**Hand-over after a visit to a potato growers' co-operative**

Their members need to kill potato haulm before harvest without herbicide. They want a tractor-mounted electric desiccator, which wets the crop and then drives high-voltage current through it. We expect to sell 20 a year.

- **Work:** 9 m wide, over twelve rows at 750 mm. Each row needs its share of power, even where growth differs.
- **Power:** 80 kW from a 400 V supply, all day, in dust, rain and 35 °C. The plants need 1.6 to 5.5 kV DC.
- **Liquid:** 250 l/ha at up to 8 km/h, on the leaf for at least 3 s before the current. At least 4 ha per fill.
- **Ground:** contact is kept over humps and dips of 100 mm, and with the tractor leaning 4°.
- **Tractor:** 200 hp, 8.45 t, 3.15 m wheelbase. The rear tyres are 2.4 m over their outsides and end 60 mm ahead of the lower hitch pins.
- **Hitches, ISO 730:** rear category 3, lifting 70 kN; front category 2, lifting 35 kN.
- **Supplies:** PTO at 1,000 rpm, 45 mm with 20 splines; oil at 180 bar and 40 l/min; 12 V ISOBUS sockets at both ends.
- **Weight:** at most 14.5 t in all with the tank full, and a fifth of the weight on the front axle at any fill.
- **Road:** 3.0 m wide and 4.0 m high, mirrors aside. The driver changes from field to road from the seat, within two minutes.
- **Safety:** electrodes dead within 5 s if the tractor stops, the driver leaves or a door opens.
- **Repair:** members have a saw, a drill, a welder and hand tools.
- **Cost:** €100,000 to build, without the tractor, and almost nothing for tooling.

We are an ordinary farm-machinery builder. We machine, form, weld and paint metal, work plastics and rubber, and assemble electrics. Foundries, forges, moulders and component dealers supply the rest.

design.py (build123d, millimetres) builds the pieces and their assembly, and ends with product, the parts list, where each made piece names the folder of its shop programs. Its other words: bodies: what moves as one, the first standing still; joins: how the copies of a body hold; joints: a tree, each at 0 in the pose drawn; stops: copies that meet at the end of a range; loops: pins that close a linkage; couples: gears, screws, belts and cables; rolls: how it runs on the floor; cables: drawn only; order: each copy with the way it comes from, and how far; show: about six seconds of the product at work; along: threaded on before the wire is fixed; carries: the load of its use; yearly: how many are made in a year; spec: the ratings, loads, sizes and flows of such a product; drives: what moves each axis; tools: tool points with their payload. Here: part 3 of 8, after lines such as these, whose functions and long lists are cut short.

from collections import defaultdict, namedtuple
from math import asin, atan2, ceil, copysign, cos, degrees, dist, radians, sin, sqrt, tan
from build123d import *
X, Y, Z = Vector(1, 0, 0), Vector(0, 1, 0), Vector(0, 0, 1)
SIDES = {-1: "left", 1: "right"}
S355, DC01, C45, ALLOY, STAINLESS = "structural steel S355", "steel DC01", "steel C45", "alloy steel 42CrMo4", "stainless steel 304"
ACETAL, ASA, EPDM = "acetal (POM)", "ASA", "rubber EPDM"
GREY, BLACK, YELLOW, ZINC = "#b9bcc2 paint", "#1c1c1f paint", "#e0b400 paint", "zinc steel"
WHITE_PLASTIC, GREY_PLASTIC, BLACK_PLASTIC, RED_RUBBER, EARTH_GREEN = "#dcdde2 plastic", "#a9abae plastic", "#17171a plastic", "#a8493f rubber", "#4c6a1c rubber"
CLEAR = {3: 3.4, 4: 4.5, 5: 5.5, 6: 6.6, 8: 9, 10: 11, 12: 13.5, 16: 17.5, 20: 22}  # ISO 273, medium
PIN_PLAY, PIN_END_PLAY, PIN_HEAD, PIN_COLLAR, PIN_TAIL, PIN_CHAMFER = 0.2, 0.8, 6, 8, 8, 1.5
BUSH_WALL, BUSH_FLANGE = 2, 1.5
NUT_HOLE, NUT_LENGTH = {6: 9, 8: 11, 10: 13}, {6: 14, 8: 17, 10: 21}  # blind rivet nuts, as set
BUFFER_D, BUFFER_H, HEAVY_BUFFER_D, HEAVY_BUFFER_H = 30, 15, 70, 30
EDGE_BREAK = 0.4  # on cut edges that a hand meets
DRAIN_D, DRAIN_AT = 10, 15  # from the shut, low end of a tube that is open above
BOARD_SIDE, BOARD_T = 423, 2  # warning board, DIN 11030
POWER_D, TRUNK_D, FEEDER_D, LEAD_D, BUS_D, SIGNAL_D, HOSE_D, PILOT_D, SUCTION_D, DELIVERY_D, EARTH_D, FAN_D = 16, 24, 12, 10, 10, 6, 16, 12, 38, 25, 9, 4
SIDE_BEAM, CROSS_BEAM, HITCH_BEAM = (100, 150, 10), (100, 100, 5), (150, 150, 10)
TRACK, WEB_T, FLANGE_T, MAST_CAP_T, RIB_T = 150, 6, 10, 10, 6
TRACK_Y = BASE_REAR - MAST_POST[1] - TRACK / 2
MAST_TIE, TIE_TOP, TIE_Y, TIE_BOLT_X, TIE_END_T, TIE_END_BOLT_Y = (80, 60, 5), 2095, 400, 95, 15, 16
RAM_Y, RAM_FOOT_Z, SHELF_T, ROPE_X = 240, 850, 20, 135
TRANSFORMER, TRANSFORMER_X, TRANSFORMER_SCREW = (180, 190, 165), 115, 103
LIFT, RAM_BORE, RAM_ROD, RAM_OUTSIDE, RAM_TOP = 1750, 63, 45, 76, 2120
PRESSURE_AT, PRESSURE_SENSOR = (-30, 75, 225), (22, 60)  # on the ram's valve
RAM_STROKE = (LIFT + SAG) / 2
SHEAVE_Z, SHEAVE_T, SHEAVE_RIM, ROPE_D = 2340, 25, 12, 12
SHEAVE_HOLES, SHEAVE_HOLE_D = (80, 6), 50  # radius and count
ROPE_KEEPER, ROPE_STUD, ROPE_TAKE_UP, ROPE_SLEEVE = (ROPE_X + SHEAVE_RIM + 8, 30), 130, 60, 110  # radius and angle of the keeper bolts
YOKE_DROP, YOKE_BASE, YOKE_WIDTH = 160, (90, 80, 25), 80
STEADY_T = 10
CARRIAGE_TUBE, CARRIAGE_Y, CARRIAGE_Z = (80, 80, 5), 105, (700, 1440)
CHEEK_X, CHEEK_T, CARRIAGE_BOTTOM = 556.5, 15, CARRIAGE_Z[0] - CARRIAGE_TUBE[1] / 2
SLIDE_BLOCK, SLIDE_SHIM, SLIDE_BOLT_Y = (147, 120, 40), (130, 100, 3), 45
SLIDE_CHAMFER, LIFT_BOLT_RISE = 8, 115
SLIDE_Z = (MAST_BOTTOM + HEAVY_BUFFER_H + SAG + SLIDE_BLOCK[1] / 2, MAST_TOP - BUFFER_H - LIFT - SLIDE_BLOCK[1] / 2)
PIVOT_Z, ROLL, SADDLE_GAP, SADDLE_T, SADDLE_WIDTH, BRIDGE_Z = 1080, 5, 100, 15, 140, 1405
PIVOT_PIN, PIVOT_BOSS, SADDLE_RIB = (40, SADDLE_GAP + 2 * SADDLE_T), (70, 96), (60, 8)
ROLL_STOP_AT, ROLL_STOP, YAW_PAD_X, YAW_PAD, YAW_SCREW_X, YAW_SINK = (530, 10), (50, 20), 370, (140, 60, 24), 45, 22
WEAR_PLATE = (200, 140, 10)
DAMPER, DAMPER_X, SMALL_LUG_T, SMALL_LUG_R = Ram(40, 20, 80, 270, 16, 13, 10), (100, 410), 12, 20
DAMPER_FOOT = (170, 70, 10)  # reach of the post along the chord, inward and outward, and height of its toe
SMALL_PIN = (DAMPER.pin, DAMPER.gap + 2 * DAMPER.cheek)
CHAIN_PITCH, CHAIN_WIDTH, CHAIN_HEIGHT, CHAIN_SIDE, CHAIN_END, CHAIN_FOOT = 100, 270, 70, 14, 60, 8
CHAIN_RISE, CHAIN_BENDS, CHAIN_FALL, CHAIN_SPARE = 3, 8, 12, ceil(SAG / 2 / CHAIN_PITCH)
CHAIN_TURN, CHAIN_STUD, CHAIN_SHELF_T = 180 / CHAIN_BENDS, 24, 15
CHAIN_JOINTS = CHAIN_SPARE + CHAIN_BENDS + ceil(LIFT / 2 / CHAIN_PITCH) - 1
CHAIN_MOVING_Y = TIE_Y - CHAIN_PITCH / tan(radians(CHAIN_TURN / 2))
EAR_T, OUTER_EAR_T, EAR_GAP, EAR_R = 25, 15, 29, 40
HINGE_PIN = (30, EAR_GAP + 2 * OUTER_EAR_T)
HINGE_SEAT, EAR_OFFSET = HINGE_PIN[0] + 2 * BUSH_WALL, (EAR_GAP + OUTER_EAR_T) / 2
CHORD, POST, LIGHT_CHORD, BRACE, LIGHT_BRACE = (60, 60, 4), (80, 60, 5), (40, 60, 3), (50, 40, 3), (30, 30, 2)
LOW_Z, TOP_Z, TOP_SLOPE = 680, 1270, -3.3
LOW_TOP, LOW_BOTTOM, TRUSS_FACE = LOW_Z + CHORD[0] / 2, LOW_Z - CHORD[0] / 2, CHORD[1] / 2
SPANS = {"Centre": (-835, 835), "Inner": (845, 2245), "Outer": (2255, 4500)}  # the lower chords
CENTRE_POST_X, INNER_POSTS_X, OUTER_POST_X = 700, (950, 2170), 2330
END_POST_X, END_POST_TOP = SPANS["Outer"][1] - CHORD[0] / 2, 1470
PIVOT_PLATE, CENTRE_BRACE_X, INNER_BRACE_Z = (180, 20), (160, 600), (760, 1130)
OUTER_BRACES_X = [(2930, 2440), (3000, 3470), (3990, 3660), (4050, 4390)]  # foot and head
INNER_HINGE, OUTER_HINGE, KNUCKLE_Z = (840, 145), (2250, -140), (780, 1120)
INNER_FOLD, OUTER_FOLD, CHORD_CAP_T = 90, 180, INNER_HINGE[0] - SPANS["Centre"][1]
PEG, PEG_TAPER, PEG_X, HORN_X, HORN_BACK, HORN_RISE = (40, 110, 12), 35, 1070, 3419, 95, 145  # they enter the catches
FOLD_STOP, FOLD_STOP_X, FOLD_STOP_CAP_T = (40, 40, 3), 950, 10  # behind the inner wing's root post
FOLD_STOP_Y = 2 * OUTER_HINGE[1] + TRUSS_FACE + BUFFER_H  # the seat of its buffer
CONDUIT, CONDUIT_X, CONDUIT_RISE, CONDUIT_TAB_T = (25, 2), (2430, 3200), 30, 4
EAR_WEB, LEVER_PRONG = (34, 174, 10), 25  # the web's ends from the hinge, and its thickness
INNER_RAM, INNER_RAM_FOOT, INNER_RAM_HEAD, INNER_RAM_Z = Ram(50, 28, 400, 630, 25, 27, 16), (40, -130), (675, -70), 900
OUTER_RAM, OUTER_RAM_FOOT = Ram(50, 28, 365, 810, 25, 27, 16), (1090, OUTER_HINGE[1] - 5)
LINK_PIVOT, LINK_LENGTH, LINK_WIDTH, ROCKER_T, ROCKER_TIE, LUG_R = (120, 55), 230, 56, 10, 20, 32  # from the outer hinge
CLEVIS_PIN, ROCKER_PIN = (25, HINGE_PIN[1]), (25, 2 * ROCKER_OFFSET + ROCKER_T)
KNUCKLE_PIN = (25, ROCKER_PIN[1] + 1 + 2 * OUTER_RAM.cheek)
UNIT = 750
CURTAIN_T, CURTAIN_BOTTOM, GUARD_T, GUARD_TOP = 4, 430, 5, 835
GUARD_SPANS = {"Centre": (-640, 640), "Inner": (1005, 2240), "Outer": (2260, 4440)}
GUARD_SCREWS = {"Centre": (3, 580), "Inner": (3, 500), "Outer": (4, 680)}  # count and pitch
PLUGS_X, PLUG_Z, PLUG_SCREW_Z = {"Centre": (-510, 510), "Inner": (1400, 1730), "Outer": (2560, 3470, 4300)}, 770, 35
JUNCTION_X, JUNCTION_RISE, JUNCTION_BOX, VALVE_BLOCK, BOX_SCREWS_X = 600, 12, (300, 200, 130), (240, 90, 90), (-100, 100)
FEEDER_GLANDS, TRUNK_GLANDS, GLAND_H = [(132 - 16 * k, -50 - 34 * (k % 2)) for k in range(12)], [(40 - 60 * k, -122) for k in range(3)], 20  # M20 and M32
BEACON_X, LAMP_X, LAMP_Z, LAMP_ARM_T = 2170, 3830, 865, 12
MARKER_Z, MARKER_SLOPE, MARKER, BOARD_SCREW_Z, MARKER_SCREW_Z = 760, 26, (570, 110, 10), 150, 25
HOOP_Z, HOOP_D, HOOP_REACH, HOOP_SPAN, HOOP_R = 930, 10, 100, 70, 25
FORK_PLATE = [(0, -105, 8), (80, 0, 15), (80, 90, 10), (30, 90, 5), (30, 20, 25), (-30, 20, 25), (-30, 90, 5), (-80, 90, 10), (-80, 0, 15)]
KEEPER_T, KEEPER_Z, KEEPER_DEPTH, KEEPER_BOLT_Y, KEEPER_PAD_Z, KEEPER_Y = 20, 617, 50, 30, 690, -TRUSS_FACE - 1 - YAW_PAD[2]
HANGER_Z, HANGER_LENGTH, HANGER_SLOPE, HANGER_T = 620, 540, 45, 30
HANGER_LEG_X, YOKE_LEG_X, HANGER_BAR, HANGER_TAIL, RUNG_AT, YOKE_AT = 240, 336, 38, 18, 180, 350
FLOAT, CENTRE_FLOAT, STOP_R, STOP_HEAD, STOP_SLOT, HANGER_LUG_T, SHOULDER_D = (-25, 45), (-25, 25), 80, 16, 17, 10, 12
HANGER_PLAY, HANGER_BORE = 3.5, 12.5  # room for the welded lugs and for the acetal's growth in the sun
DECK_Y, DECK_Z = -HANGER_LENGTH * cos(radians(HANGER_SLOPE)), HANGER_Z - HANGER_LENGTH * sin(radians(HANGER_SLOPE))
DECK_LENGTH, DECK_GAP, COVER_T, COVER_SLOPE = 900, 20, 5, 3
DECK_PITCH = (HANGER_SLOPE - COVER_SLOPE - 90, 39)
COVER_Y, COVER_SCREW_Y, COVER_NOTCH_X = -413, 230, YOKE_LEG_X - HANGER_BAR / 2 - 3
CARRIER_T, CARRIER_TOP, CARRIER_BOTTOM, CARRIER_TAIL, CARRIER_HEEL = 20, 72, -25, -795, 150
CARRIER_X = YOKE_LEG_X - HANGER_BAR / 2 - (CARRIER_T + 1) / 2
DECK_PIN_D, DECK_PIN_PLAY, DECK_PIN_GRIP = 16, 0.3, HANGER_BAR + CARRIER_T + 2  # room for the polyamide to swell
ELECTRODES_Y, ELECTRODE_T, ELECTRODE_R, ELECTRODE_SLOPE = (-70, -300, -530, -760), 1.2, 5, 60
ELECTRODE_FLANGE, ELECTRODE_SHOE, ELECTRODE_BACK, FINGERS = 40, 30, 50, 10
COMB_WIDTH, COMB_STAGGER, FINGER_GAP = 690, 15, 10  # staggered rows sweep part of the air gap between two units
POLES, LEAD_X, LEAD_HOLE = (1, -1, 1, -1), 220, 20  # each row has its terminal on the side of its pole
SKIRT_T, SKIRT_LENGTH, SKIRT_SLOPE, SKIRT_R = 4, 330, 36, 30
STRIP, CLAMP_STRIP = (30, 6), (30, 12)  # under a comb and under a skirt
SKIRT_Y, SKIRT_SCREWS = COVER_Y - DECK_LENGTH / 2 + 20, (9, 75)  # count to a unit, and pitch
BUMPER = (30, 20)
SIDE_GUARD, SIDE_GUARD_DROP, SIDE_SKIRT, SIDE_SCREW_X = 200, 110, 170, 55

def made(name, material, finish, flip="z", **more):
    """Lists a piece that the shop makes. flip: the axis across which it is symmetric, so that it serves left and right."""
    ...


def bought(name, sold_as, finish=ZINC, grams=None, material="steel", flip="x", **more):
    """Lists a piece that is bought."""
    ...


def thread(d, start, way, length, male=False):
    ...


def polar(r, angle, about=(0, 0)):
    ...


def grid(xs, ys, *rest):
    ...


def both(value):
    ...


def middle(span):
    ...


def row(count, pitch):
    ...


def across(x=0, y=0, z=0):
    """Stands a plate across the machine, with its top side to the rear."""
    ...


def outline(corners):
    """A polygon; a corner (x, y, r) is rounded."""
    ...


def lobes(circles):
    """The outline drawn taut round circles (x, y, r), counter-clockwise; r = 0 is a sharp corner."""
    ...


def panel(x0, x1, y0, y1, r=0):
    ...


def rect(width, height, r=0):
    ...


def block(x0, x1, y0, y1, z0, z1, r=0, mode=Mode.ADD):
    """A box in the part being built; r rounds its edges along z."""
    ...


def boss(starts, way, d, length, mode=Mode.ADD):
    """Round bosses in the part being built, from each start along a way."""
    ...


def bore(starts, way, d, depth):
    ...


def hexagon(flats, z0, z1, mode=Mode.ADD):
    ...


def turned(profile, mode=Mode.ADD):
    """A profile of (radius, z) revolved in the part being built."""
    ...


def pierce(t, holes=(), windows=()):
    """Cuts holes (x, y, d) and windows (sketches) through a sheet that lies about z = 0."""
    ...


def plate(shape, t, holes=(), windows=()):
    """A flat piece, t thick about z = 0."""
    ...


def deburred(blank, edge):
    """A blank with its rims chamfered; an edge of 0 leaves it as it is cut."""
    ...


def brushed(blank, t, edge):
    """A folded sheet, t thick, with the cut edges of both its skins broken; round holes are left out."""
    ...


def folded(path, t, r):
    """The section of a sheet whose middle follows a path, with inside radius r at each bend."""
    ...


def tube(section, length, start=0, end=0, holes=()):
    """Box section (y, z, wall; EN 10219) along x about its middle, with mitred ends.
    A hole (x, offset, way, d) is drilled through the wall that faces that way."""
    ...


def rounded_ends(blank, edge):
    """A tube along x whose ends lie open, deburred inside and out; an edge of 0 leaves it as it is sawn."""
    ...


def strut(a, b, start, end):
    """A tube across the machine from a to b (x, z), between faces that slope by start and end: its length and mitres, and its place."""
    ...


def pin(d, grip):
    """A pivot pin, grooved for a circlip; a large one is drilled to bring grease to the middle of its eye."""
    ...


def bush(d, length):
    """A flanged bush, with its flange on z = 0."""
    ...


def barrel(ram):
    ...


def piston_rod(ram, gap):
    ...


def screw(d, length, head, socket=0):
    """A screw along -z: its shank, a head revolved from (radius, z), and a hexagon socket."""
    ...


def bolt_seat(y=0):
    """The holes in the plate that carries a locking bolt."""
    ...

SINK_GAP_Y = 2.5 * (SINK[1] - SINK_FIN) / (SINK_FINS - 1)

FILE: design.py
HIGH_VOLTAGE_UNIT = ("potted ferrite transformer 7 kW 80 kHz with relay-switched ratios of 3.6, 5, 7 and 10, diode stack, bleed resistor, "
                     "and isolated 0 to 3 V outputs for voltage and current, 5.5 kV DC")


@bought("High-voltage transformer", HIGH_VOLTAGE_UNIT, "#2a2a2c plastic", 11000, "resin")
def make_high_voltage_transformer():
    length, width, height = TRANSFORMER
    with BuildPart() as part:
        block(*both(length / 2), *both(width / 2), 0, height, 15)
        block(*both(TRANSFORMER_SCREW + 10), *both(width / 2 - 15), 0, 4, 5)
        bore([(x, x / abs(x) * SINK_GAP_Y, 0) for x in both(TRANSFORMER_SCREW)], Z, CLEAR[6], 4)
    return part.part


# ---------------------------------------------------------------- Lift and carriage
LIFT_RAM = "single-acting hydraulic cylinder 63/45 x 900, 180 bar, with 12 V load-holding valve that blocks both ways, and stroke encoder"
ROD_END_Z = SHEAVE_Z - YOKE_DROP - YOKE_BASE[2]


@bought("Lift cylinder barrel", LIFT_RAM, GREY, 17000, threads=[thread(20, (0, 0, 0), -Z, 50, True), thread(20, (0, 105, 260), -Z, 20), thread(10, PRESSURE_AT, X, 12)])
def make_lift_cylinder_barrel():
    top = RAM_TOP - RAM_FOOT_Z
    with BuildPart() as part:
        add(screw(20, 50, [(10, 0), (RAM_OUTSIDE / 2, 0), (RAM_OUTSIDE / 2, top)]))
        block(*both(30), 0, 140, 200, 260, 4)  # load-holding valve
        bore([(0, 105, 260)], -Z, 20, 20)
        bore([PRESSURE_AT], X, 10, 12)
        bore([(0, 0, top - 50)], -Z, RAM_BORE, RAM_STROKE + 50)
        bore([(0, 0, top)], -Z, RAM_ROD + 0.1, 50)
    return part.part


@bought("Lift cylinder rod", LIFT_RAM, "chrome", 13000, threads=[thread(24, (0, 0, 0), Z, YOKE_BASE[2] - 1, True)])
def make_lift_cylinder_rod():
    length = ROD_END_Z - RAM_TOP + LIFT / 2 + 100
    with BuildPart() as part:
        boss([(0, 0, 0)], Z, 24, YOKE_BASE[2] - 1)
        boss([(0, 0, 0)], -Z, RAM_ROD, length)
        boss([(0, 0, -length)], Z, RAM_BORE - 0.1, 50)
    return part.part


@bought("Accumulator", "diaphragm accumulator 0.75 l, 210 bar", BLACK, 2800, threads=[thread(20, (0, 0, 0), -Z, 16, True)])
def make_accumulator():
    return screw(20, 16, [(10, 0), (20, 0), (20, 25), (58, 25, 35), (58, 155, 35), (12, 155), (12, 170)])


@bought("Lift pressure sensor", "pressure sensor 12 V, 0 to 250 bar, with sealed M10 port", "stainless steel", 70, "stainless steel", threads=[thread(10, (0, 0, 0), -Z, 10, True)])
def make_lift_pressure_sensor():
    """It weighs the boom, and so tells when the decks prop it up or a peg misses its catch."""
    d, length = PRESSURE_SENSOR
    with BuildPart() as part:
        add(screw(10, 10, [(5, 0), (d / 2 - 1, 0), (d / 2 - 1, length - 15), (6, length - 15), (6, length)]))
        hexagon(d, 0, 8)
    return part.part


@made("Ram steady", S355, GREY)
def make_ram_steady():
    reach, half = TIE_Y - RAM_Y, CHAIN_WIDTH / 2
    shape = outline([(-55, -55, 50), (55, -55, 50), (55, reach - 40, 15), (half, reach - 40, 8), (half, reach + 40, 8), (-half, reach + 40, 8), (-half, reach - 40, 8), (-55, reach - 40, 15)])
    return plate(shape, STEADY_T, [(0, 0, RAM_OUTSIDE + 1), *grid(both(TIE_BOLT_X), [reach], CLEAR[10])])


@made("Sheave yoke base", S355, BLACK)
def make_sheave_yoke_base():
    return plate(rect(*YOKE_BASE[:2], 8), YOKE_BASE[2], [(0, 0, 24)])


@made("Sheave yoke cheek", S355, BLACK)
def make_sheave_yoke_cheek():
    return plate(lobes([(0, 0, EAR_R - 5), (-YOKE_WIDTH / 2, -YOKE_DROP, 0), (YOKE_WIDTH / 2, -YOKE_DROP, 0)]), OUTER_EAR_T, [(0, 0, HINGE_PIN[0])])


KEEPER_BOLTS = [polar(ROPE_KEEPER[0], angle) for angle in (ROPE_KEEPER[1], 180 - ROPE_KEEPER[1])]


@made("Rope keeper", S355, BLACK)
def make_rope_keeper():
    """It sits on the crown of a cheek. The bolts through its tips lie so near the sheave's rim that a slack rope cannot leave the groove."""
    with BuildSketch() as shape:
        add([lobes([(0, EAR_R, 25), (*tip, 15)]) for tip in KEEPER_BOLTS])
        Circle(EAR_R - 5, mode=Mode.SUBTRACT)
    return plate(shape.sketch, OUTER_EAR_T, [(*tip, CLEAR[10]) for tip in KEEPER_BOLTS])


@made("Sheave", C45, ZINC)
def make_sheave():
    groove = ROPE_D + 1
    with BuildPart() as part:
        Cylinder(ROPE_X + SHEAVE_RIM, SHEAVE_T)
        with BuildSketch(Plane.XZ):
            with Locations((ROPE_X + groove, 0)):
                SlotCenterToCenter(2 * groove, groove)
        revolve(axis=Axis.Z, mode=Mode.SUBTRACT)
        Hole(HINGE_SEAT / 2)
        with PolarLocations(*SHEAVE_HOLES):
            Hole(SHEAVE_HOLE_D / 2)
    return part.part


@bought("Rope terminal", "swaged stud terminal M20 x 130 for 12 mm wire rope", grams=640, threads=[thread(20, (0, 0, 0), -Z, ROPE_STUD, True)])
def make_rope_terminal():
    """It is set between two nuts, which take up the rope's stretch."""
    return screw(20, ROPE_STUD, [(10, 0), (16, 0), (16, 15), (11, 20), (11, ROPE_SLEEVE)])


@bought("Hinge bush", "flanged bronze bush 30 x 34 x 12", "bronze", 30, "bronze")
def make_hinge_bush():
    return bush(HINGE_PIN[0], 12)


@made("Hinge pin", C45, ZINC, "y")
def make_hinge_pin():
    return pin(*HINGE_PIN)


@made("Carriage lower tube", S355, BLACK)
def make_carriage_lower_tube():
    return tube(CARRIAGE_TUBE, 2 * CHEEK_X, holes=[(x + dx, 0, -Y, NUT_HOLE[8]) for x in both(YAW_PAD_X) for dx in both(YAW_SCREW_X)])


@made("Carriage upper tube", S355, BLACK)
def make_carriage_upper_tube():
    return tube(CARRIAGE_TUBE, 2 * CHEEK_X)


@made("Carriage cheek", S355, BLACK)
def make_carriage_cheek(edge=EDGE_BREAK):
    """About the middle of the lower slide block."""
    back, front, half, span = CARRIAGE_Y - TRACK_Y - 50, TRACK / 2 - 5, SLIDE_BLOCK[1] / 2, SLIDE_Z[1] - SLIDE_Z[0]
    waist = back + 110
    shape = outline([(back, -half, 15), (front, -half, 15), (front, LIFT_BOLT_RISE + 40, 15), (waist, LIFT_BOLT_RISE + 170, 60),
                     (waist, span - half - 130, 60), (front, span - half, 15), (front, span + half, 15), (-front, span + half, 15), (back, span - 70, 15)])
    return deburred(plate(shape, CHEEK_T, [*grid(both(SLIDE_BOLT_Y), (0, span), CLEAR[10]), *bolt_seat(LIFT_BOLT_RISE)]), edge)


def slide_section():
    """A slide block's section (x, z); its outer edges are bevelled to clear the welds in the corners of the track."""
    half, face = SLIDE_BLOCK[0] / 2, SLIDE_BLOCK[2] / 2
    right = [(half, -face), (half, face - SLIDE_CHAMFER), (half - SLIDE_CHAMFER, face)]
    return right + [(-x, z) for x, z in reversed(right)]


@made("Slide block", ACETAL, BLACK_PLASTIC, "x")
def make_slide_block():
    with BuildPart() as part:
        extrude(Plane.XZ * outline(slide_section()), SLIDE_BLOCK[1] / 2, both=True)
        pierce(SLIDE_BLOCK[2], grid(both(SLIDE_BOLT_Y), [0], 10))
    return part.part


@made("Slide shim", STAINLESS, "stainless steel")
def make_slide_shim():
    """Its thickness is chosen at fitting, to suit the welded mast."""
    return plate(rect(*SLIDE_SHIM[:2], 8), SLIDE_SHIM[2], grid(both(SLIDE_BOLT_Y), [0], CLEAR[10]))


@made("Rope lug", S355, BLACK)
def make_rope_lug():
    """It lies under the lower tube, and lifts both its webs."""
    back, ahead = [CARRIAGE_Y - RAM_Y + y for y in both(CARRIAGE_TUBE[0] / 2)]
    return plate(lobes([(0, 0, 35), (-60, ahead, 0), (-60, back, 0), (60, back, 0), (60, ahead, 0)]), EAR_T, [(0, 0, CLEAR[20])])


def saddle_plate(bottom):
    return plate(panel(*both(SADDLE_WIDTH / 2), bottom - PIVOT_Z, BRIDGE_Z + 62 - PIVOT_Z, 15), SADDLE_T, [(0, 0, PIVOT_PIN[0])])


@made("Saddle front plate", S355, BLACK)
def make_saddle_front_plate():
    return saddle_plate(CARRIAGE_Z[0] - 20)


@made("Saddle rear plate", S355, BLACK)
def make_saddle_rear_plate(edge=EDGE_BREAK):
    return deburred(saddle_plate(PIVOT_Z - 60), edge)


@made("Saddle rib", S355, BLACK)
def make_saddle_rib():
    return plate(rect(SADDLE_RIB[0], CARRIAGE_Z[1] - CARRIAGE_Z[0] - CARRIAGE_TUBE[1]), SADDLE_RIB[1])


@made("Saddle bridge", S355, BLACK)
def make_saddle_bridge():
    return tube(CROSS_BEAM, SADDLE_GAP)


@made("Chain shelf", S355, BLACK)
def make_chain_shelf():
    root = -SADDLE_GAP / 2 - SADDLE_T - CHAIN_MOVING_Y
    return plate(panel(*both(CHAIN_WIDTH / 2), -CHAIN_HEIGHT / 2, root, 5), CHAIN_SHELF_T, grid(both(TIE_BOLT_X), [0], 10), [rect(150, 40, 10)])


@made("Roll stop arm", S355, BLACK)
def make_roll_stop_arm():
    return plate(panel(*both(ROLL_STOP[0] / 2), -HEAVY_BUFFER_D / 2, CARRIAGE_Y + 20, 10), ROLL_STOP[1], [(0, 0, 10)])

@made("Yaw pad", ACETAL, BLACK_PLASTIC, "x")
def make_yaw_pad():
    with BuildPart() as part:
        Box(*YAW_PAD, align=(Align.CENTER, Align.CENTER, Align.MAX))
        with Locations(*grid(both(YAW_SCREW_X), [0])):
            CounterSinkHole(CLEAR[8] / 2, YAW_SINK / 2, counter_sink_angle=90)
    return part.part


def small_lug(reach, half):
    """About its pin, with its root toward -y."""
    return plate(lobes([(0, 0, SMALL_LUG_R), (-half, -reach, 0), (half, -reach, 0)]), SMALL_LUG_T, [(0, 0, SMALL_PIN[0])])


@made("Damper lug", S355, BLACK)
def make_damper_lug():
    return small_lug(DAMPER_X[0] - CROSS_BEAM[0] / 2, 30)


@made("Small pin", C45, ZINC, "y")
def make_small_pin():
    return pin(*SMALL_PIN)


ROLL_DAMPER = "hydraulic cylinder 40/20 x 80, 180 bar, with damping orifices, 12 V float valve and stroke encoder"


@bought("Roll damper barrel", ROLL_DAMPER, BLACK, 1300, flip="y")
def make_roll_damper_barrel():
    return barrel(DAMPER)


@bought("Roll damper rod", ROLL_DAMPER, "chrome", 800, flip="y")
def make_roll_damper_rod():
    return piston_rod(DAMPER, DAMPER.gap)


CABLE_CHAIN = "energy chain 270 x 70, pitch 100, R250"


def chain_link(start, end, play=0.3):
    """Two side bands along x. An end (x, True) is a pivot, with an eye at the start and a stud at the end; (x, False) is a foot."""
    r, half, lap = CHAIN_HEIGHT / 2, CHAIN_WIDTH / 2, CHAIN_SIDE / 2
    with BuildPart() as part:
        block(start[0] + start[1] * (r + 1), end[0] - end[1] * (r + 1), -r, r, -half, half)
        for (x, pivot), way, inner, outer in ((start, 1, half - lap + 0.2, half), (end, -1, half - CHAIN_SIDE, half - lap - 0.2)):
            for z0, z1 in ((inner, outer), (-outer, -inner)) * pivot:
                block(*sorted((x, x + way * (r + 1))), -r, r, z0, z1)
                boss([(x, 0, z0)], Z, 2 * r, z1 - z0)
        if start[1]:
            bore([(start[0], 0, -half)], Z, CHAIN_STUD + play, CHAIN_WIDTH)
        if end[1]:
            boss([(end[0], 0, -half)], Z, CHAIN_STUD, CHAIN_WIDTH)
        block(start[0] - r, end[0] + r, -r, r, *both(half - CHAIN_SIDE), mode=Mode.SUBTRACT)
        if start[1] and end[1]:
            for y in (-r, r - 7):
                block(r + 1, CHAIN_PITCH - 18, y, y + 7, *both(half - CHAIN_SIDE))
        else:
            x = end[0] - CHAIN_FOOT if start[1] else start[0]
            block(x, x + CHAIN_FOOT, -r, r, -half, half)
            block(x, x + CHAIN_FOOT, *both(20), *both(75), mode=Mode.SUBTRACT)
            bore([(x, 0, z) for z in both(TIE_BOLT_X)], X, CLEAR[10], CHAIN_FOOT)
    return part.part


def chain_run(bracket, start, count):
    """An end bracket, drawn as one with the links beside it that never bend."""
    with BuildPart() as part:
        add(bracket)
        for x in range(start, start + count * CHAIN_PITCH, CHAIN_PITCH):
            add(Pos(x, 0) * chain_link((0, True), (CHAIN_PITCH, True), 0 if x else 0.3))
    return part.part


@bought("Cable chain link", CABLE_CHAIN, BLACK_PLASTIC, 380, "PA6-GF30")
def make_cable_chain_link():
    return chain_link((0, True), (CHAIN_PITCH, True))


@bought("Cable chain fixed end", CABLE_CHAIN, BLACK_PLASTIC, 1020, "PA6-GF30")
def make_cable_chain_fixed_end():
    return chain_run(chain_link((0, False), (CHAIN_END, True), 0), CHAIN_END, CHAIN_RISE - CHAIN_SPARE)


@bought("Cable chain moving end", CABLE_CHAIN, BLACK_PLASTIC, 1400, "PA6-GF30")
def make_cable_chain_moving_end():
    count = CHAIN_SPARE + CHAIN_BENDS + CHAIN_FALL - CHAIN_JOINTS - 1
    return chain_run(chain_link((count * CHAIN_PITCH, True), (count * CHAIN_PITCH + CHAIN_END, False), 0), 0, count)


# ---------------------------------------------------------------- Rear truss
WING_ROOT = INNER_POSTS_X[0] - POST[0] / 2


def top_line(x, under=(0,)):
    """A point on the middle of a wing's top chord, or on the underside of a chord of that section."""
    return x, TOP_Z + (x - WING_ROOT) * tan(radians(TOP_SLOPE)) - under[0] / 2 / cos(radians(TOP_SLOPE))


RUNS = {
    "Centre brace": strut((CENTRE_BRACE_X[0], LOW_TOP), (CENTRE_BRACE_X[1], TOP_Z - CHORD[0] / 2), 0, 0),
    "Inner root post": strut((INNER_POSTS_X[0], LOW_TOP), top_line(INNER_POSTS_X[0], CHORD), 0, TOP_SLOPE),
    "Inner tip post": strut((INNER_POSTS_X[1], LOW_TOP), top_line(INNER_POSTS_X[1], CHORD), 0, TOP_SLOPE),
    "Inner top chord": strut(top_line(WING_ROOT), top_line(INNER_POSTS_X[1] + POST[0] / 2), 90, 90),
    "Inner brace": strut((INNER_POSTS_X[0] + POST[0] / 2, INNER_BRACE_Z[0]), (INNER_POSTS_X[1] - POST[0] / 2, INNER_BRACE_Z[1]), 90, 90),
    "Outer root post": strut((OUTER_POST_X, LOW_TOP), top_line(OUTER_POST_X, LIGHT_CHORD), 0, TOP_SLOPE),
    "Outer top chord": strut(top_line(OUTER_POST_X - POST[0] / 2), top_line(END_POST_X - CHORD[0] / 2), 90, 90),
    **{f"Outer brace {k}": strut((foot, LOW_TOP), top_line(top, LIGHT_CHORD), 0, TOP_SLOPE) for k, (foot, top) in zip("ABCD", OUTER_BRACES_X)},
}
BEACON_AT = (BEACON_X - middle(INNER_POSTS_X)) / cos(radians(TOP_SLOPE))
BOARD_Z = END_POST_TOP - BOARD_SIDE / 2


def lower_chord(part):
    start, end = SPANS[part]
    return tube(CHORD, end - start, holes=[(x, 0, Y, NUT_HOLE[6]) for x in row(*GUARD_SCREWS[part])])


@made("Centre lower chord", S355, BLACK, "x")
def make_centre_lower_chord():
    return lower_chord("Centre")


@made("Chord cap", S355, BLACK)
def make_chord_cap():
    """The caps of two chords meet when a wing is spread, and its cylinder presses them together."""
    return plate(rect(CHORD[0] - CHORD[2], CHORD[1] - CHORD[2], 6), CHORD_CAP_T)


@made("Wear plate", S355, BLACK)
def make_wear_plate():
    """A yaw pad of the carriage runs on it, through the whole roll."""
    return plate(rect(*WEAR_PLATE[:2], 8), WEAR_PLATE[2])


@made("Centre top chord", S355, BLACK)
def make_centre_top_chord(edge=EDGE_BREAK):
    return rounded_ends(tube(CHORD, 2 * CENTRE_POST_X + POST[0], holes=[(side * (JUNCTION_X + x), 0, Z, NUT_HOLE[6]) for side, x in grid(SIDES, BOX_SCREWS_X)]), edge)


@made("Centre post", S355, BLACK)
def make_centre_post():
    return tube(POST, TOP_Z - LOW_Z - CHORD[0])


@made("Centre brace", S355, BLACK)
def make_centre_brace():
    return tube(BRACE, *RUNS["Centre brace"].cut)


@made("Pivot plate", S355, BLACK)
def make_pivot_plate(edge=EDGE_BREAK):
    shape = panel(*both(PIVOT_PLATE[0] / 2), LOW_TOP - PIVOT_Z, TOP_Z - CHORD[0] / 2 - PIVOT_Z)
    return deburred(plate(shape, PIVOT_PLATE[1], [(0, 0, PIVOT_BOSS[0] + 0.4)]), edge)


@made("Pivot boss", S355, BLACK)
def make_pivot_boss():
    with BuildPart() as part:
        Cylinder(PIVOT_BOSS[0] / 2, PIVOT_BOSS[1])
        Hole(PIVOT_PIN[0] / 2 + BUSH_WALL)
    return part.part


@bought("Pivot bush", "flanged bronze bush 40 x 44 x 30", "bronze", 80, "bronze")
def make_pivot_bush():
    return bush(PIVOT_PIN[0], 30)


@made("Pivot pin", C45, ZINC, "y")
def make_pivot_pin():
    return pin(*PIVOT_PIN)


@made("Damper post", S355, BLACK)
def make_damper_post():
    """About its pin. Its long foot spreads the cylinder's moment along the thin wall of the chord."""
    (inward, outward, toe), root = DAMPER_FOOT, TOP_Z + CHORD[0] / 2 - BRIDGE_Z
    with BuildSketch() as shape:
        add(lobes([(0, 0, SMALL_LUG_R), (-SMALL_LUG_R, root, 0), (outward, root, 0)]))
        add(outline([(-inward, root), (0, root), (0, -SMALL_LUG_R), (-inward, root + toe)]))
        fillet(shape.vertices().sort_by_distance((-SMALL_LUG_R, root / 2, 0))[0], SMALL_LUG_R)
    return plate(shape.sketch, SMALL_LUG_T, [(0, 0, SMALL_PIN[0])])


@made("Cylinder anchor", S355, BLACK)
def make_cylinder_anchor():
    (x, y), half, root = INNER_RAM_FOOT, PIVOT_PLATE[0] / 2 - 10, -PIVOT_PLATE[1] / 2
    return plate(lobes([(-x, y, LUG_R), (x, y, LUG_R), (half, root, 0), (-half, root, 0)]), EAR_T, grid(both(x), [y], CLEVIS_PIN[0]))


@made("Centre fork plate", S355, GREY)
def make_centre_fork_plate():
    """It holds the lower chord from behind, against the drag of the decks and the overhang of the folded wings."""
    return plate(outline(FORK_PLATE), KEEPER_T, grid(both(YAW_SCREW_X), [KEEPER_PAD_Z - LOW_Z], 8))


@made("Keeper tongue", S355, GREY)
def make_keeper_tongue():
    shape = panel(KEEPER_Y - CARRIAGE_Y, KEEPER_BOLT_Y + KEEPER_DEPTH / 2, *both(KEEPER_DEPTH / 2))
    return plate(shape, KEEPER_T, grid(both(KEEPER_BOLT_Y), [0], CLEAR[16]))


@made("Keeper lug", S355, BLACK)
def make_keeper_lug():
    half, top = CARRIAGE_TUBE[0] / 2, CARRIAGE_BOTTOM - KEEPER_Z
    return plate(lobes([*grid(both(KEEPER_BOLT_Y), [0], KEEPER_DEPTH / 2), (half, top, 0), (-half, top, 0)]), KEEPER_T, grid(both(KEEPER_BOLT_Y), [0], 16))


def root_ear(post_x, t, hole):
    """About the inner hinge, rooted on the front of a post."""
    x, y, half = post_x - INNER_HINGE[0], TRUSS_FACE - INNER_HINGE[1], POST[0] / 2
    return plate(lobes([(0, 0, EAR_R), (x - half, y, 0), (x + half, y, 0)]), t, [(0, 0, hole)])


@made("Centre ear", S355, BLACK)
def make_centre_ear():
    return root_ear(CENTRE_POST_X, OUTER_EAR_T, HINGE_PIN[0])


@made("Ear web", S355, BLACK)
def make_ear_web():
    """It carries the wing's weight from the ears to the post."""
    return plate(panel(*EAR_WEB[:2], *both((KNUCKLE_Z[1] - KNUCKLE_Z[0] - HINGE_PIN[1]) / 2)), EAR_WEB[2])


@made("Inner root ear", S355, BLACK)
def make_inner_root_ear():
    return root_ear(INNER_POSTS_X[0], EAR_T, HINGE_SEAT)


def knuckle_ear(t, hole):
    """About the outer hinge, rooted on the back of a post, with a pivot for a knuckle link."""
    x, y, half = OUTER_POST_X - OUTER_HINGE[0], -TRUSS_FACE - OUTER_HINGE[1], POST[0] / 2
    return plate(lobes([(0, 0, EAR_R), (*LINK_PIVOT, LUG_R), (x + half, y, 0), (x - half, y, 0)]), t, [(0, 0, hole), (*LINK_PIVOT, CLEVIS_PIN[0])])


@made("Inner tip ear", S355, BLACK)
def make_inner_tip_ear():
    return knuckle_ear(EAR_T, HINGE_SEAT)


@made("Outer root ear", S355, BLACK)
def make_outer_root_ear():
    return knuckle_ear(OUTER_EAR_T, HINGE_PIN[0])


@made("Fold lever", S355, BLACK)
def make_fold_lever(edge=EDGE_BREAK):
    """Its two prongs embrace the root post."""
    x, y, half = INNER_POSTS_X[0] - INNER_RAM_HEAD[0], -TRUSS_FACE - INNER_RAM_HEAD[1], POST[0] / 2
    with BuildSketch() as shape:
        add(lobes([(0, 0, LUG_R - 2), (x + LEVER_PRONG, y - 55, half), (x + half + LEVER_PRONG, y, 0), (x - half - LEVER_PRONG, y, 0)]))
        add([panel(start, start + LEVER_PRONG, y, y + POST[1] - 2 * POST[2]) for start in (x - half - LEVER_PRONG, x + half)])
    return deburred(plate(shape.sketch, EAR_T, [(0, 0, CLEVIS_PIN[0])]), edge)


@made("Cylinder lug", S355, BLACK)
def make_cylinder_lug():
    x, y, half = INNER_POSTS_X[0] - OUTER_RAM_FOOT[0], -TRUSS_FACE - OUTER_RAM_FOOT[1], POST[0] / 2
    return plate(lobes([(0, 0, LUG_R), (x + half, y, 0), (x - half, y, 0), (x, y - 55, half)]), EAR_T, [(0, 0, CLEVIS_PIN[0])])


def knuckle_link(t, holes=()):
    ends = (0, LINK_LENGTH)
    return plate(lobes(grid(ends, [0], LINK_WIDTH / 2)), t, [*grid(ends, [0], CLEVIS_PIN[0]), *holes])


@made("Rocker link", S355, BLACK)
def make_rocker_link():
    return knuckle_link(ROCKER_T, [(LINK_LENGTH / 2, 0, ROCKER_TIE + 0.4)])


@made("Rocker tie", S355, BLACK)
def make_rocker_tie():
    with BuildPart() as part:
        Cylinder(ROCKER_TIE / 2, ROCKER_PIN[1] - 6)
    return part.part


@made("Coupler link", S355, BLACK)
def make_coupler_link():
    return knuckle_link(EAR_T)


@made("Clevis pin", C45, ZINC, "y")
def make_clevis_pin():
    return pin(*CLEVIS_PIN)


@made("Rocker pin", C45, ZINC, "y")
def make_rocker_pin():
    return pin(*ROCKER_PIN)


@made("Knuckle pin", C45, ZINC, "y")
def make_knuckle_pin():
    return pin(*KNUCKLE_PIN)


@made("Inner lower chord", S355, BLACK, "x")
def make_inner_lower_chord():
    return lower_chord("Inner")


@made("Inner root post", S355, BLACK)
def make_inner_root_post():
    return tube(POST, *RUNS["Inner root post"].cut)


@made("Inner tip post", S355, BLACK)
def make_inner_tip_post(edge=EDGE_BREAK):
    return rounded_ends(tube(POST, *RUNS["Inner tip post"].cut), edge)


@made("Inner top chord", S355, BLACK)
def make_inner_top_chord(edge=EDGE_BREAK):
    return rounded_ends(tube(CHORD, *RUNS["Inner top chord"].cut, holes=[(BEACON_AT, 0, Y, NUT_HOLE[8])]), edge)


def peg_tip(y, z):
    """The corners of a tapered peg whose root is at (y, z)."""
    half, height = PEG[0] / 2, PEG[1]
    return [(y + half, z + height - PEG_TAPER, 10), (y + 4, z + height, 3), (y - 4, z + height, 3), (y - half, z + height - PEG_TAPER, 10)]


@made("Inner wing peg", S355, BLACK)
def make_inner_wing_peg():
    return plate(outline([*grid(both(PEG[0] / 2), [0]), *peg_tip(0, 0)]), PEG[2])


@made("Outer wing peg", S355, BLACK)
def make_outer_wing_peg():
    """It is cranked, to reach the catch from the lower, outer chord."""
    half, knee = PEG[0] / 2, HORN_RISE - 20
    return plate(outline([(-half, 0), (half, 0), (half, 20, 10), (half - HORN_BACK, knee + 10, 10), *peg_tip(-HORN_BACK, HORN_RISE), (-half - HORN_BACK, knee - 10, 10)]), PEG[2])


@made("Fold stop post", S355, BLACK)
def make_fold_stop_post():
    """The cylinder presses the folded outer wing on to its buffer, which takes up the knuckle's play and sets the peg under its window."""
    return tube(FOLD_STOP, -FOLD_STOP_Y - FOLD_STOP_CAP_T - TRUSS_FACE)


@made("Fold stop cap", S355, BLACK)
def make_fold_stop_cap():
    return plate(rect(*FOLD_STOP[:2], 6), FOLD_STOP_CAP_T, [(0, 0, 8)])


@made("Inner brace", S355, BLACK)
def make_inner_brace():
    return tube(BRACE, *RUNS["Inner brace"].cut)


@made("Outer lower chord", S355, BLACK, "x")
def make_outer_lower_chord(edge=EDGE_BREAK):
    return rounded_ends(lower_chord("Outer"), edge)


@made("Outer root post", S355, BLACK)
def make_outer_root_post(edge=EDGE_BREAK):
    return rounded_ends(tube(POST, *RUNS["Outer root post"].cut), edge)


@made("Outer top chord", S355, BLACK)
def make_outer_top_chord():
    length, *mitres = RUNS["Outer top chord"].cut
    return tube(LIGHT_CHORD, length, *mitres, holes=[(length / 2 - DRAIN_AT, 0, -Y, DRAIN_D)])


@made("Wing conduit", S355, BLACK)
def make_wing_conduit(edge=EDGE_BREAK):
    with BuildPart() as part:
        Cylinder(CONDUIT[0] / 2, CONDUIT_X[1] - CONDUIT_X[0])
        Hole(CONDUIT[0] / 2 - CONDUIT[1])
        if edge:
            fillet(part.edges().filter_by(GeomType.CIRCLE), edge)
    return part.part


@made("Conduit tab", S355, BLACK)
def make_conduit_tab():
    return plate(lobes([(0, 0, 20), *grid(both(22), [-CONDUIT_RISE], 0)]), CONDUIT_TAB_T, [(0, 0, CONDUIT[0] + 0.4)])


@made("Outer brace A", S355, BLACK)
def make_outer_brace_a():
    return tube(LIGHT_BRACE, *RUNS["Outer brace A"].cut)


@made("Outer brace B", S355, BLACK)
def make_outer_brace_b():
    return tube(LIGHT_BRACE, *RUNS["Outer brace B"].cut)


@made("Outer brace C", S355, BLACK)
def make_outer_brace_c():
    return tube(LIGHT_BRACE, *RUNS["Outer brace C"].cut)


@made("Outer brace D", S355, BLACK)
def make_outer_brace_d():
    return tube(LIGHT_BRACE, *RUNS["Outer brace D"].cut)


@made("End post", S355, BLACK)
def make_end_post(edge=EDGE_BREAK):
    mid = middle((LOW_TOP, END_POST_TOP))
    board = [(BOARD_Z + z - mid, 0, Y, NUT_HOLE[6]) for z in both(BOARD_SCREW_Z)]
    marker = [(MARKER_Z + z - mid, 0, way, NUT_HOLE[6]) for z in both(MARKER_SCREW_Z) for way in both(Z)]
    return rounded_ends(tube(CHORD, END_POST_TOP - LOW_TOP, holes=board + marker), edge)


@made("End hoop", "mild steel S235", BLACK)
def make_end_hoop():
    """A handle on the end post."""
    half = HOOP_SPAN / 2
    with BuildPart() as part:
        with BuildLine() as path:
            FilletPolyline((0, -half), (HOOP_REACH, -half), (HOOP_REACH, half), (0, half), radius=HOOP_R)
        with BuildSketch(Plane((0, -half, 0), z_dir=X)):
            Circle(HOOP_D / 2)
        sweep(path=path.wire())
    return part.part


@made("Lamp arm", S355, BLACK)
def make_lamp_arm():
    return plate(panel(*both(20), -20, top_line(LAMP_X)[1] - LAMP_Z, 8), LAMP_ARM_T, [(0, 0, 8)])


def hanger_lug(swing):
    """About the hanger's pivot. The head of the stop screw meets the ends of the curved slot."""
    play = degrees((STOP_SLOT - STOP_HEAD) / 2 / STOP_R)
    first, last = 180 + HANGER_SLOPE + swing[0] + play, 180 + HANGER_SLOPE + swing[1] - play
    root = LOW_BOTTOM - HANGER_Z
    with BuildPart() as part:
        with BuildSketch():
            add(lobes([(22, root, 0), (-22, root, 0), *[(*polar(STOP_R, a), 21) for a in (first, (first + last) / 2, last)]]))
            with BuildLine(mode=Mode.PRIVATE):
                track = CenterArc((0, 0), STOP_R, first, last - first)
            SlotArc(track, STOP_SLOT, mode=Mode.SUBTRACT)
            Circle(5, mode=Mode.SUBTRACT)
        extrude(amount=HANGER_LUG_T / 2, both=True)
    return part.part


@made("Hanger lug", S355, BLACK)
def make_hanger_lug():
    return hanger_lug(FLOAT)


@made("Centre hanger lug", S355, BLACK)
def make_centre_hanger_lug():
    """Its shorter slot keeps the hanging deck off the lift ram."""
    return hanger_lug(CENTRE_FLOAT)


def notched(part, shape):
    """A sheet on the front of a chord; on the centre frame it is cut away round the wear plates."""
    plates = [Pos(x, CARRIAGE_Z[0] - LOW_Z) * rect(WEAR_PLATE[0] + 4, WEAR_PLATE[1] + 4, 8) for x in both(YAW_PAD_X)]
    return shape - plates if part == "Centre" else shape


def curtain(part, windows=()):
    start, end = SPANS[part]
    return plate(notched(part, panel(*both((end - start) / 2), CURTAIN_BOTTOM - LOW_Z, CHORD[0] / 2, 5)), CURTAIN_T, grid(row(*GUARD_SCREWS[part]), [0], 8), windows)


@made("Centre curtain", EPDM, RED_RUBBER)
def make_centre_curtain():
    return curtain("Centre", [Pos(0, KEEPER_Z - LOW_Z) * rect(120, KEEPER_DEPTH + 12, 5)])


@made("Inner curtain", EPDM, RED_RUBBER)
def make_inner_curtain():
    return curtain("Inner")


@made("Outer curtain", EPDM, RED_RUBBER)
def make_outer_curtain():
    return curtain("Outer")


def guard(part):
    """The insulating board along the front of the truss, about the middle of its chord. It clamps the curtain and carries the plugs."""
    mid, (start, end) = middle(SPANS[part]), GUARD_SPANS[part]
    plugs = [(x - mid, PLUG_Z + z - LOW_Z, CLEAR[6]) for x in PLUGS_X[part] for z in both(PLUG_SCREW_Z)]
    return plate(notched(part, panel(start - mid, end - mid, -CHORD[0] / 2, GUARD_TOP - LOW_Z, 12)), GUARD_T, grid(row(*GUARD_SCREWS[part]), [0], 8) + plugs)


@made("Centre guard", ASA, WHITE_PLASTIC)
def make_centre_guard():
    return guard("Centre")


@made("Inner guard", ASA, WHITE_PLASTIC)
def make_inner_guard():
    return guard("Inner")


@made("Outer guard", ASA, WHITE_PLASTIC)
def make_outer_guard():
    return guard("Outer")


@made("Side marker", ASA, WHITE_PLASTIC)
def make_side_marker():
    reach, height, t = MARKER
    half, post = height / 2, CHORD[0] / 2
    rise = (reach - post) * tan(radians(MARKER_SLOPE))
    shape = outline([(-post, 10 - half, 5), (post, 10 - half), (reach, rise + 10 - half, 8), (reach, rise + half, 8), (post, half), (-post, half, 5)])
    return plate(shape, t, grid([0], both(MARKER_SCREW_Z), 8))


@bought("Warning board", "warning board DIN 11030, 423 x 423", "#c8484c paint", 970, "aluminium", "z")
def make_warning_board():
    return plate(rect(BOARD_SIDE, BOARD_SIDE, 10), BOARD_T, grid([BOARD_SIDE / 2 - TRUSS_FACE], both(BOARD_SCREW_Z), CLEAR[6]))


@bought("Beacon", "amber LED beacon 12 V 10 W on an M8 stem", "#e2662c plastic", 450, "PC", threads=[thread(8, (0, 0, 0), -Z, 18, True)])
def make_beacon():
    return screw(8, 18, [(4, 0), (16, 0), (16, 60), (28, 110), (65, 120), (65, 135), (60, 135), (58, 185, 15), (20, 188)])


@bought("Position receiver", "satellite position and speed sensor 12 V with CAN, on a ribbed tube plug", WHITE_PLASTIC, 900, "ASA")
def make_position_receiver():
    inside = CHORD[0] / 2 - CHORD[2]
    with BuildPart() as part:
        with Locations((0, -60, 0)):
            add(revolve(Plane.XZ * outline([(0, 0), (140, 0), (130, 55, 40), (0, 70)]), Axis.Z, mode=Mode.PRIVATE))
        block(*both(inside), *both(inside), -50, 0, CHORD[2])
    return part.part


@bought("Work lamp", "round LED work lamp 12 V 18 W with M8 stud", "#55565c plastic", 500, "aluminium", threads=[thread(8, (0, 0, 0), -Z, 16, True)])
def make_work_lamp():
    return screw(8, 16, [(4, 0), (22, 0), (58, 25), (58, 50), (50, 54)])


@bought("High-voltage plug", "two-pole high-voltage connector 6 kV 10 A, keyed, with insulating hood, lever and M6 inserts", GREY_PLASTIC, 550, "PA6-GF30", threads=[thread(6, (0, y, 0), Z, 16) for y in both(PLUG_SCREW_Z)])
def make_high_voltage_plug():
    with BuildPart() as part:
        block(*both(30), *both(48), 0, 90, 6)
        block(*both(36), -12, 6, 30, 80, 2)  # locking lever
        boss([(0, 48, 74)], Y, 28, 45)
        bore(grid([0], both(PLUG_SCREW_Z), 0), Z, 6, 16)
    return part.part


def chord_box(size, drop):
    """A box behind the centre frame's top chord, with a lip that lies on it; about the middle of the chord's top."""
    width, height, depth = size
    block(*both(width / 2), -TRUSS_FACE - depth, -TRUSS_FACE, -drop - height, -drop, 8)
    block(*both(BOX_SCREWS_X[1] + 12), -TRUSS_FACE - 10, -TRUSS_FACE, -drop - 20, 4)
    for x in BOX_SCREWS_X:
        block(x - 12, x + 12, -TRUSS_FACE - 10, 15, 0, 4)
        bore([(x, 0, 0)], Z, CLEAR[6], 4)


@bought("Junction box", "high-voltage junction box IP66, 300 x 200 x 130, with 24 potted 6 kV splices and fifteen glands", "#d5d3cf plastic", 4200, "PC")
def make_junction_box():
    width, height, depth = JUNCTION_BOX
    bottom = JUNCTION_RISE - height
    with BuildPart() as part:
        chord_box(JUNCTION_BOX, -JUNCTION_RISE)
        for glands, d in ((FEEDER_GLANDS, 24), (TRUNK_GLANDS, 40)):
            boss([(x, y, bottom) for x, y in glands], -Z, d, GLAND_H)
        lid = Plane(across(0, -TRUSS_FACE - depth, bottom + height / 2))
        extrude(lid.offset(-12) * (rect(width + 2, height + 2) - rect(width - 4, height - 4)), -2, mode=Mode.SUBTRACT)  # the lid's seam
        boss([lid.from_local_coords(spot) for spot in grid(both(width / 2 - 20), both(height / 2 - 15))], -Y, 10, 2)  # its screws
        boss([lid.from_local_coords((width / 4, 0))], -Y, 28, 5)  # and its lock
    return part.part


@bought("Valve block", "five-section 12 V solenoid valve block, 210 bar, with check valves, restrictors and port relief valves set to 120 bar", "#4a4b50 paint", 14000)
def make_valve_block():
    with BuildPart() as part:
        chord_box(VALVE_BLOCK, 50)
        boss(grid(row(5, 46), [-TRUSS_FACE - VALVE_BLOCK[2] / 2 - 10], -190), Z, 36, 190)  # solenoids
    return part.part


INNER_CYLINDER = "hydraulic cylinder 50/28 x 400, 180 bar, with stroke encoder"
OUTER_CYLINDER = "hydraulic cylinder 50/28 x 365, 180 bar, with stroke encoder"


@bought("Inner fold cylinder barrel", INNER_CYLINDER, BLACK, 5600, flip="y")
def make_inner_fold_cylinder_barrel():
    return barrel(INNER_RAM)


@bought("Inner fold cylinder rod", INNER_CYLINDER, "chrome", 3600, flip="y")
def make_inner_fold_cylinder_rod():
    return piston_rod(INNER_RAM, INNER_RAM.gap)


@bought("Outer fold cylinder barrel", OUTER_CYLINDER, BLACK, 5300, flip="y")
def make_outer_fold_cylinder_barrel():
    return barrel(OUTER_RAM)


@bought("Outer fold cylinder rod", OUTER_CYLINDER, "chrome", 4600, flip="y")
def make_outer_fold_cylinder_rod():
    return piston_rod(OUTER_RAM, ROCKER_PIN[1] + 1)


# ---------------------------------------------------------------- Hangers and decks
@made("Hanger frame", ACETAL, WHITE_PLASTIC)
def make_hanger_frame():
    """About its upper pivot, hanging toward -y."""
    half, foot = HANGER_BAR / 2, -HANGER_LENGTH - HANGER_TAIL
    inside, outside = HANGER_LEG_X - half, HANGER_LEG_X + half
    right = [(YOKE_LEG_X - half, -YOKE_AT - half, 12), (YOKE_LEG_X - half, foot), (YOKE_LEG_X + half, foot), (YOKE_LEG_X + half, half - YOKE_AT, 45),
             (outside, half - YOKE_AT, 20), (outside, HANGER_TAIL), (inside, HANGER_TAIL), (inside, half - RUNG_AT, 20)]
    with BuildPart() as part:
        with BuildSketch():
            add(outline(right + [(-x, *rest) for x, *rest in reversed(right)]))
            add(panel(-inside, inside, half - YOKE_AT, -RUNG_AT - half, 20), mode=Mode.SUBTRACT)
        extrude(amount=HANGER_T / 2, both=True)
        for way in both(X):
            bore([way * outside], -way, HANGER_BORE, HANGER_BAR)
            bore([way * (YOKE_LEG_X + half) - Y * HANGER_LENGTH], -way, DECK_PIN_D, HANGER_BAR)
            bore([way * YOKE_LEG_X - Y * HANGER_LENGTH + Z * HANGER_T / 2], -Z, CLEAR[6], HANGER_T / 2)
            bore([way * outside - Y * STOP_R], -way, 10, HANGER_BAR)
    return part.part


@bought("Hanger pivot screw, thread lock", "shoulder screw ISO 7379 12 x 45, M10, class 12.9, zinc flake coated", grams=64, threads=[thread(10, (0, 0, -45), -Z, 16, True)])
def make_hanger_pivot_screw():
    length = HANGER_BAR + 2 * HANGER_PLAY
    return screw(10, length + 16, [(5, -length), (SHOULDER_D / 2, -length), (SHOULDER_D / 2, 0), (9, 0), (9, 9)], 6)


@made("Deck pivot pin", "PA6", BLACK_PLASTIC)
def make_deck_pivot_pin():
    """It insulates. It ends flush in the yoke's leg, where a cross screw holds it, so neighbouring yokes pass 40 apart."""
    r, head = (DECK_PIN_D - DECK_PIN_PLAY) / 2, (DECK_PIN_D + PIN_COLLAR) / 2
    with BuildPart() as part:
        turned([(0, -DECK_PIN_GRIP), (r - PIN_CHAMFER, -DECK_PIN_GRIP), (r, PIN_CHAMFER - DECK_PIN_GRIP), (r, 0), (head, 0), (head, PIN_HEAD), (0, PIN_HEAD)])
        bore([(r, 0, HANGER_BAR / 2 - DECK_PIN_GRIP)], -X, 6, DECK_PIN_D)
    return part.part


def insulating_screw(length):
    """No metal passes through a deck's cover."""
    return screw(6, length, [(3, 0), (7, 0), (7, 1.2), (5, 1.6), (3, 4)], 4)


@bought("Insulating screw M6x20", "self-locking flange head screw M6 x 20, glass-filled polyamide", WHITE_PLASTIC, 1, "PA6-GF30", threads=[thread(6, (0, 0, 0), -Z, 20, True)])
def make_insulating_screw_m6x20():
    return insulating_screw(20)


@bought("Insulating screw M6x25", "self-locking flange head screw M6 x 25, glass-filled polyamide", WHITE_PLASTIC, 1.2, "PA6-GF30", threads=[thread(6, (0, 0, 0), -Z, 25, True)])
def make_insulating_screw_m6x25():
    return insulating_screw(25)


@made("Electrode carrier", ACETAL, WHITE_PLASTIC)  # CTI 600; 190 of creepage between rows and over 450 to the nearest other metal, where IEC 60664-1 asks 80
def make_electrode_carrier():
    """About its pivot. When the deck hangs, its nose lies against the bar of the yoke."""
    lean = HANGER_SLOPE - DECK_PITCH[1]
    heel, toe = [polar(reach, lean, polar(HANGER_T / 2, lean - 90)) for reach in (CARRIER_HEEL, HANGER_LENGTH - YOKE_AT + 10)]
    brow, tail, *screws = [polar(y, COVER_SLOPE, polar(CARRIER_TOP, COVER_SLOPE + 90)) for y in (25, CARRIER_TAIL, *[COVER_Y + y for y in both(COVER_SCREW_Y)])]
    shape = outline([(tail[0], CARRIER_BOTTOM, 15), (toe[0], CARRIER_BOTTOM, 15), toe, (*heel, 10), (*brow, 10), tail])
    with BuildPart() as part:
        extrude(shape, CARRIER_T / 2, both=True)
        pierce(CARRIER_T, [(0, 0, DECK_PIN_D)])
        bore([(*spot, 0) for spot in screws], Vector(polar(1, COVER_SLOPE - 90)), 6, 22)
        bore([(y, CARRIER_BOTTOM, 0) for y in ELECTRODES_Y], Y, 6, 22)
    return part.part


COMB_SHIFTS = row(len(ELECTRODES_Y), COMB_STAGGER)


@made("Electrode comb", "stainless spring steel 301", "stainless steel", "x")
def make_electrode_comb(edge=EDGE_BREAK):
    """About the middle of its flange, which has the holes for each row's place; the fingers trail down to the ground."""
    drop = DECK_Z + CARRIER_BOTTOM - ELECTRODE_T
    knee = -ELECTRODE_FLANGE / 2
    heel = knee - drop / tan(radians(ELECTRODE_SLOPE))
    with BuildPart() as part:
        section = folded([(-knee, 0), (knee, 0), (heel, -drop), (heel - ELECTRODE_SHOE, -drop)], ELECTRODE_T, ELECTRODE_R)
        extrude(Plane.YZ * section, COMB_WIDTH / 2, both=True)
        pierce(ELECTRODE_T, [(x - shift, 0, CLEAR[6]) for pole, shift in zip(POLES, COMB_SHIFTS) for x in (*both(CARRIER_X), pole * LEAD_X)])
        with BuildSketch(Plane(Pos(0, knee) * Rot(ELECTRODE_SLOPE, 0, 0))):
            with Locations(*grid(row(FINGERS - 1, (COMB_WIDTH + FINGER_GAP) / FINGERS), [-ELECTRODE_BACK])):
                Rectangle(FINGER_GAP, UNIT, align=(Align.CENTER, Align.MAX))
        extrude(amount=ELECTRODE_SHOE, both=True, mode=Mode.SUBTRACT)
    return brushed(part.part, ELECTRODE_T, edge)


@made("Electrode bar", STAINLESS, "stainless steel")
def make_electrode_bar():
    """It stiffens a comb between the carriers, and gives the terminal screw its thread."""
    return plate(rect(2 * CARRIER_X + STRIP[0], STRIP[0]), STRIP[1], grid(both(CARRIER_X), [0], CLEAR[6]) + grid(both(LEAD_X), [0], 6))

@bought("Lead grommet", "snap-in cable grommet for a 20 mm hole in 5 mm sheet", "black rubber", 4, EPDM)
def make_lead_grommet():
    r, inside = LEAD_HOLE / 2, LEAD_D / 2 + 1.5
    with BuildPart() as part:
        turned([(inside, -COVER_T - 3), (r - 1, -COVER_T - 3), (r + 0.8, -COVER_T), (r, -COVER_T), (r, 0), (r + 4, 0), (r + 2, 2.5), (inside, 2.5)])
    return part.part


@bought("Deck bumper", "rubber buffer 30 x 20 with polyamide M6 stud", "#a9abae rubber", 25, EPDM, threads=[thread(6, (0, 0, 0), -Z, 18, True)])
def make_deck_bumper():
    """When the wings are folded it meets the bumper of the deck that hangs opposite, and holds both decks on their stops."""
    return screw(6, 18, [(3, 0), (BUMPER[0] / 2, 0), (BUMPER[0] / 2, BUMPER[1])])


def skirt_screws(units):
    return [unit + x for unit, x in grid(row(units, UNIT), row(*SKIRT_SCREWS))]


def carriers_x(units):
    return [unit + x for unit in row(units, UNIT) for x in both(CARRIER_X)]


def lead_holes(units):
    return [(unit + pole * LEAD_X, y - COVER_Y) for unit in row(units, UNIT) for pole, y in zip(POLES, ELECTRODES_Y[2:])]


def yoke_notch(x):
    """Room for the yokes' legs at the end of a unit, about the middle of the cover; its floor stops the deck's upward pitch."""
    return Pos(x, 0) * panel(*both(UNIT / 2 - COVER_NOTCH_X), -HANGER_T / 2 - COVER_Y, DECK_LENGTH, 2)


def deck_cover(units):
    holes = grid(carriers_x(units), both(COVER_SCREW_Y), 7) + grid(skirt_screws(units), [SKIRT_Y - COVER_Y], 8)
    notches = [yoke_notch(x) for x in row(units + 1, UNIT)]
    return plate(rect(units * UNIT - DECK_GAP, DECK_LENGTH, 5) - notches, COVER_T, holes + [(*spot, LEAD_HOLE) for spot in lead_holes(units)])


@made("Double deck cover", ASA, WHITE_PLASTIC)
def make_double_deck_cover():
    return deck_cover(2)


@made("Single deck cover", ASA, WHITE_PLASTIC)
def make_single_deck_cover():
    return deck_cover(1)


def skirt(width, screws_x):
    """About its row of screws. It is flat rubber that droops; drawn and formed as it hangs."""
    knee = (-35, 0)
    with BuildPart() as part:
        extrude(Plane.YZ * folded([(20, 0), knee, polar(SKIRT_LENGTH, 180 + SKIRT_SLOPE, knee)], SKIRT_T, SKIRT_R), width / 2, both=True)
        pierce(SKIRT_T, grid(screws_x, [0], 8))
    return part.part


@made("Double skirt", EPDM, RED_RUBBER, "x")
def make_double_skirt():
    return skirt(2 * UNIT - DECK_GAP, skirt_screws(2))


@made("Single skirt", EPDM, RED_RUBBER, "x")
def make_single_skirt():
    return skirt(UNIT - DECK_GAP, skirt_screws(1))


@made("Side skirt", EPDM, RED_RUBBER, "x")
def make_side_skirt():
    return skirt(SIDE_SKIRT, both(SIDE_SCREW_X))


def clamp_strip(length, screws_x):
    return plate(rect(length, CLAMP_STRIP[0]), CLAMP_STRIP[1], grid(screws_x, [0], 6))


@made("Double clamp strip", ACETAL, WHITE_PLASTIC)
def make_double_clamp_strip():
    return clamp_strip(2 * UNIT - 2 * DECK_GAP, skirt_screws(2))


@made("Single clamp strip", ACETAL, WHITE_PLASTIC)
def make_single_clamp_strip():
    return clamp_strip(UNIT - 2 * DECK_GAP, skirt_screws(1))


@made("Side clamp strip", ACETAL, WHITE_PLASTIC)
def make_side_clamp_strip():
    return clamp_strip(SIDE_SKIRT, both(SIDE_SCREW_X))


SIDE_SKIRT_X = (UNIT + SIDE_SKIRT + DECK_GAP) / 2 - CARRIER_X


@made("Side guard", ASA, WHITE_PLASTIC, "y")
def make_side_guard():
    """About the middle of the last carrier. It is pierced at both ends, to serve left and right."""
    edge = UNIT / 2 + SIDE_GUARD - CARRIER_X
    with BuildPart() as part:
        extrude(Plane.XZ * folded([(-20, 0), (edge, 0), (edge, -SIDE_GUARD_DROP)], COVER_T, 2 * COVER_T), DECK_LENGTH / 2, both=True)
        pierce(COVER_T, grid([0], both(COVER_SCREW_Y), 7) + grid([SIDE_SKIRT_X + x for x in both(SIDE_SCREW_X)], both(SKIRT_Y - COVER_Y), 7))
        for end in SIDES:
            block(-HANGER_BAR, UNIT / 2 - CARRIER_X - DECK_GAP / 2, *sorted((end * (-HANGER_T / 2 - COVER_Y), end * DECK_LENGTH)), *both(COVER_T), 2, Mode.SUBTRACT)
    return part.part
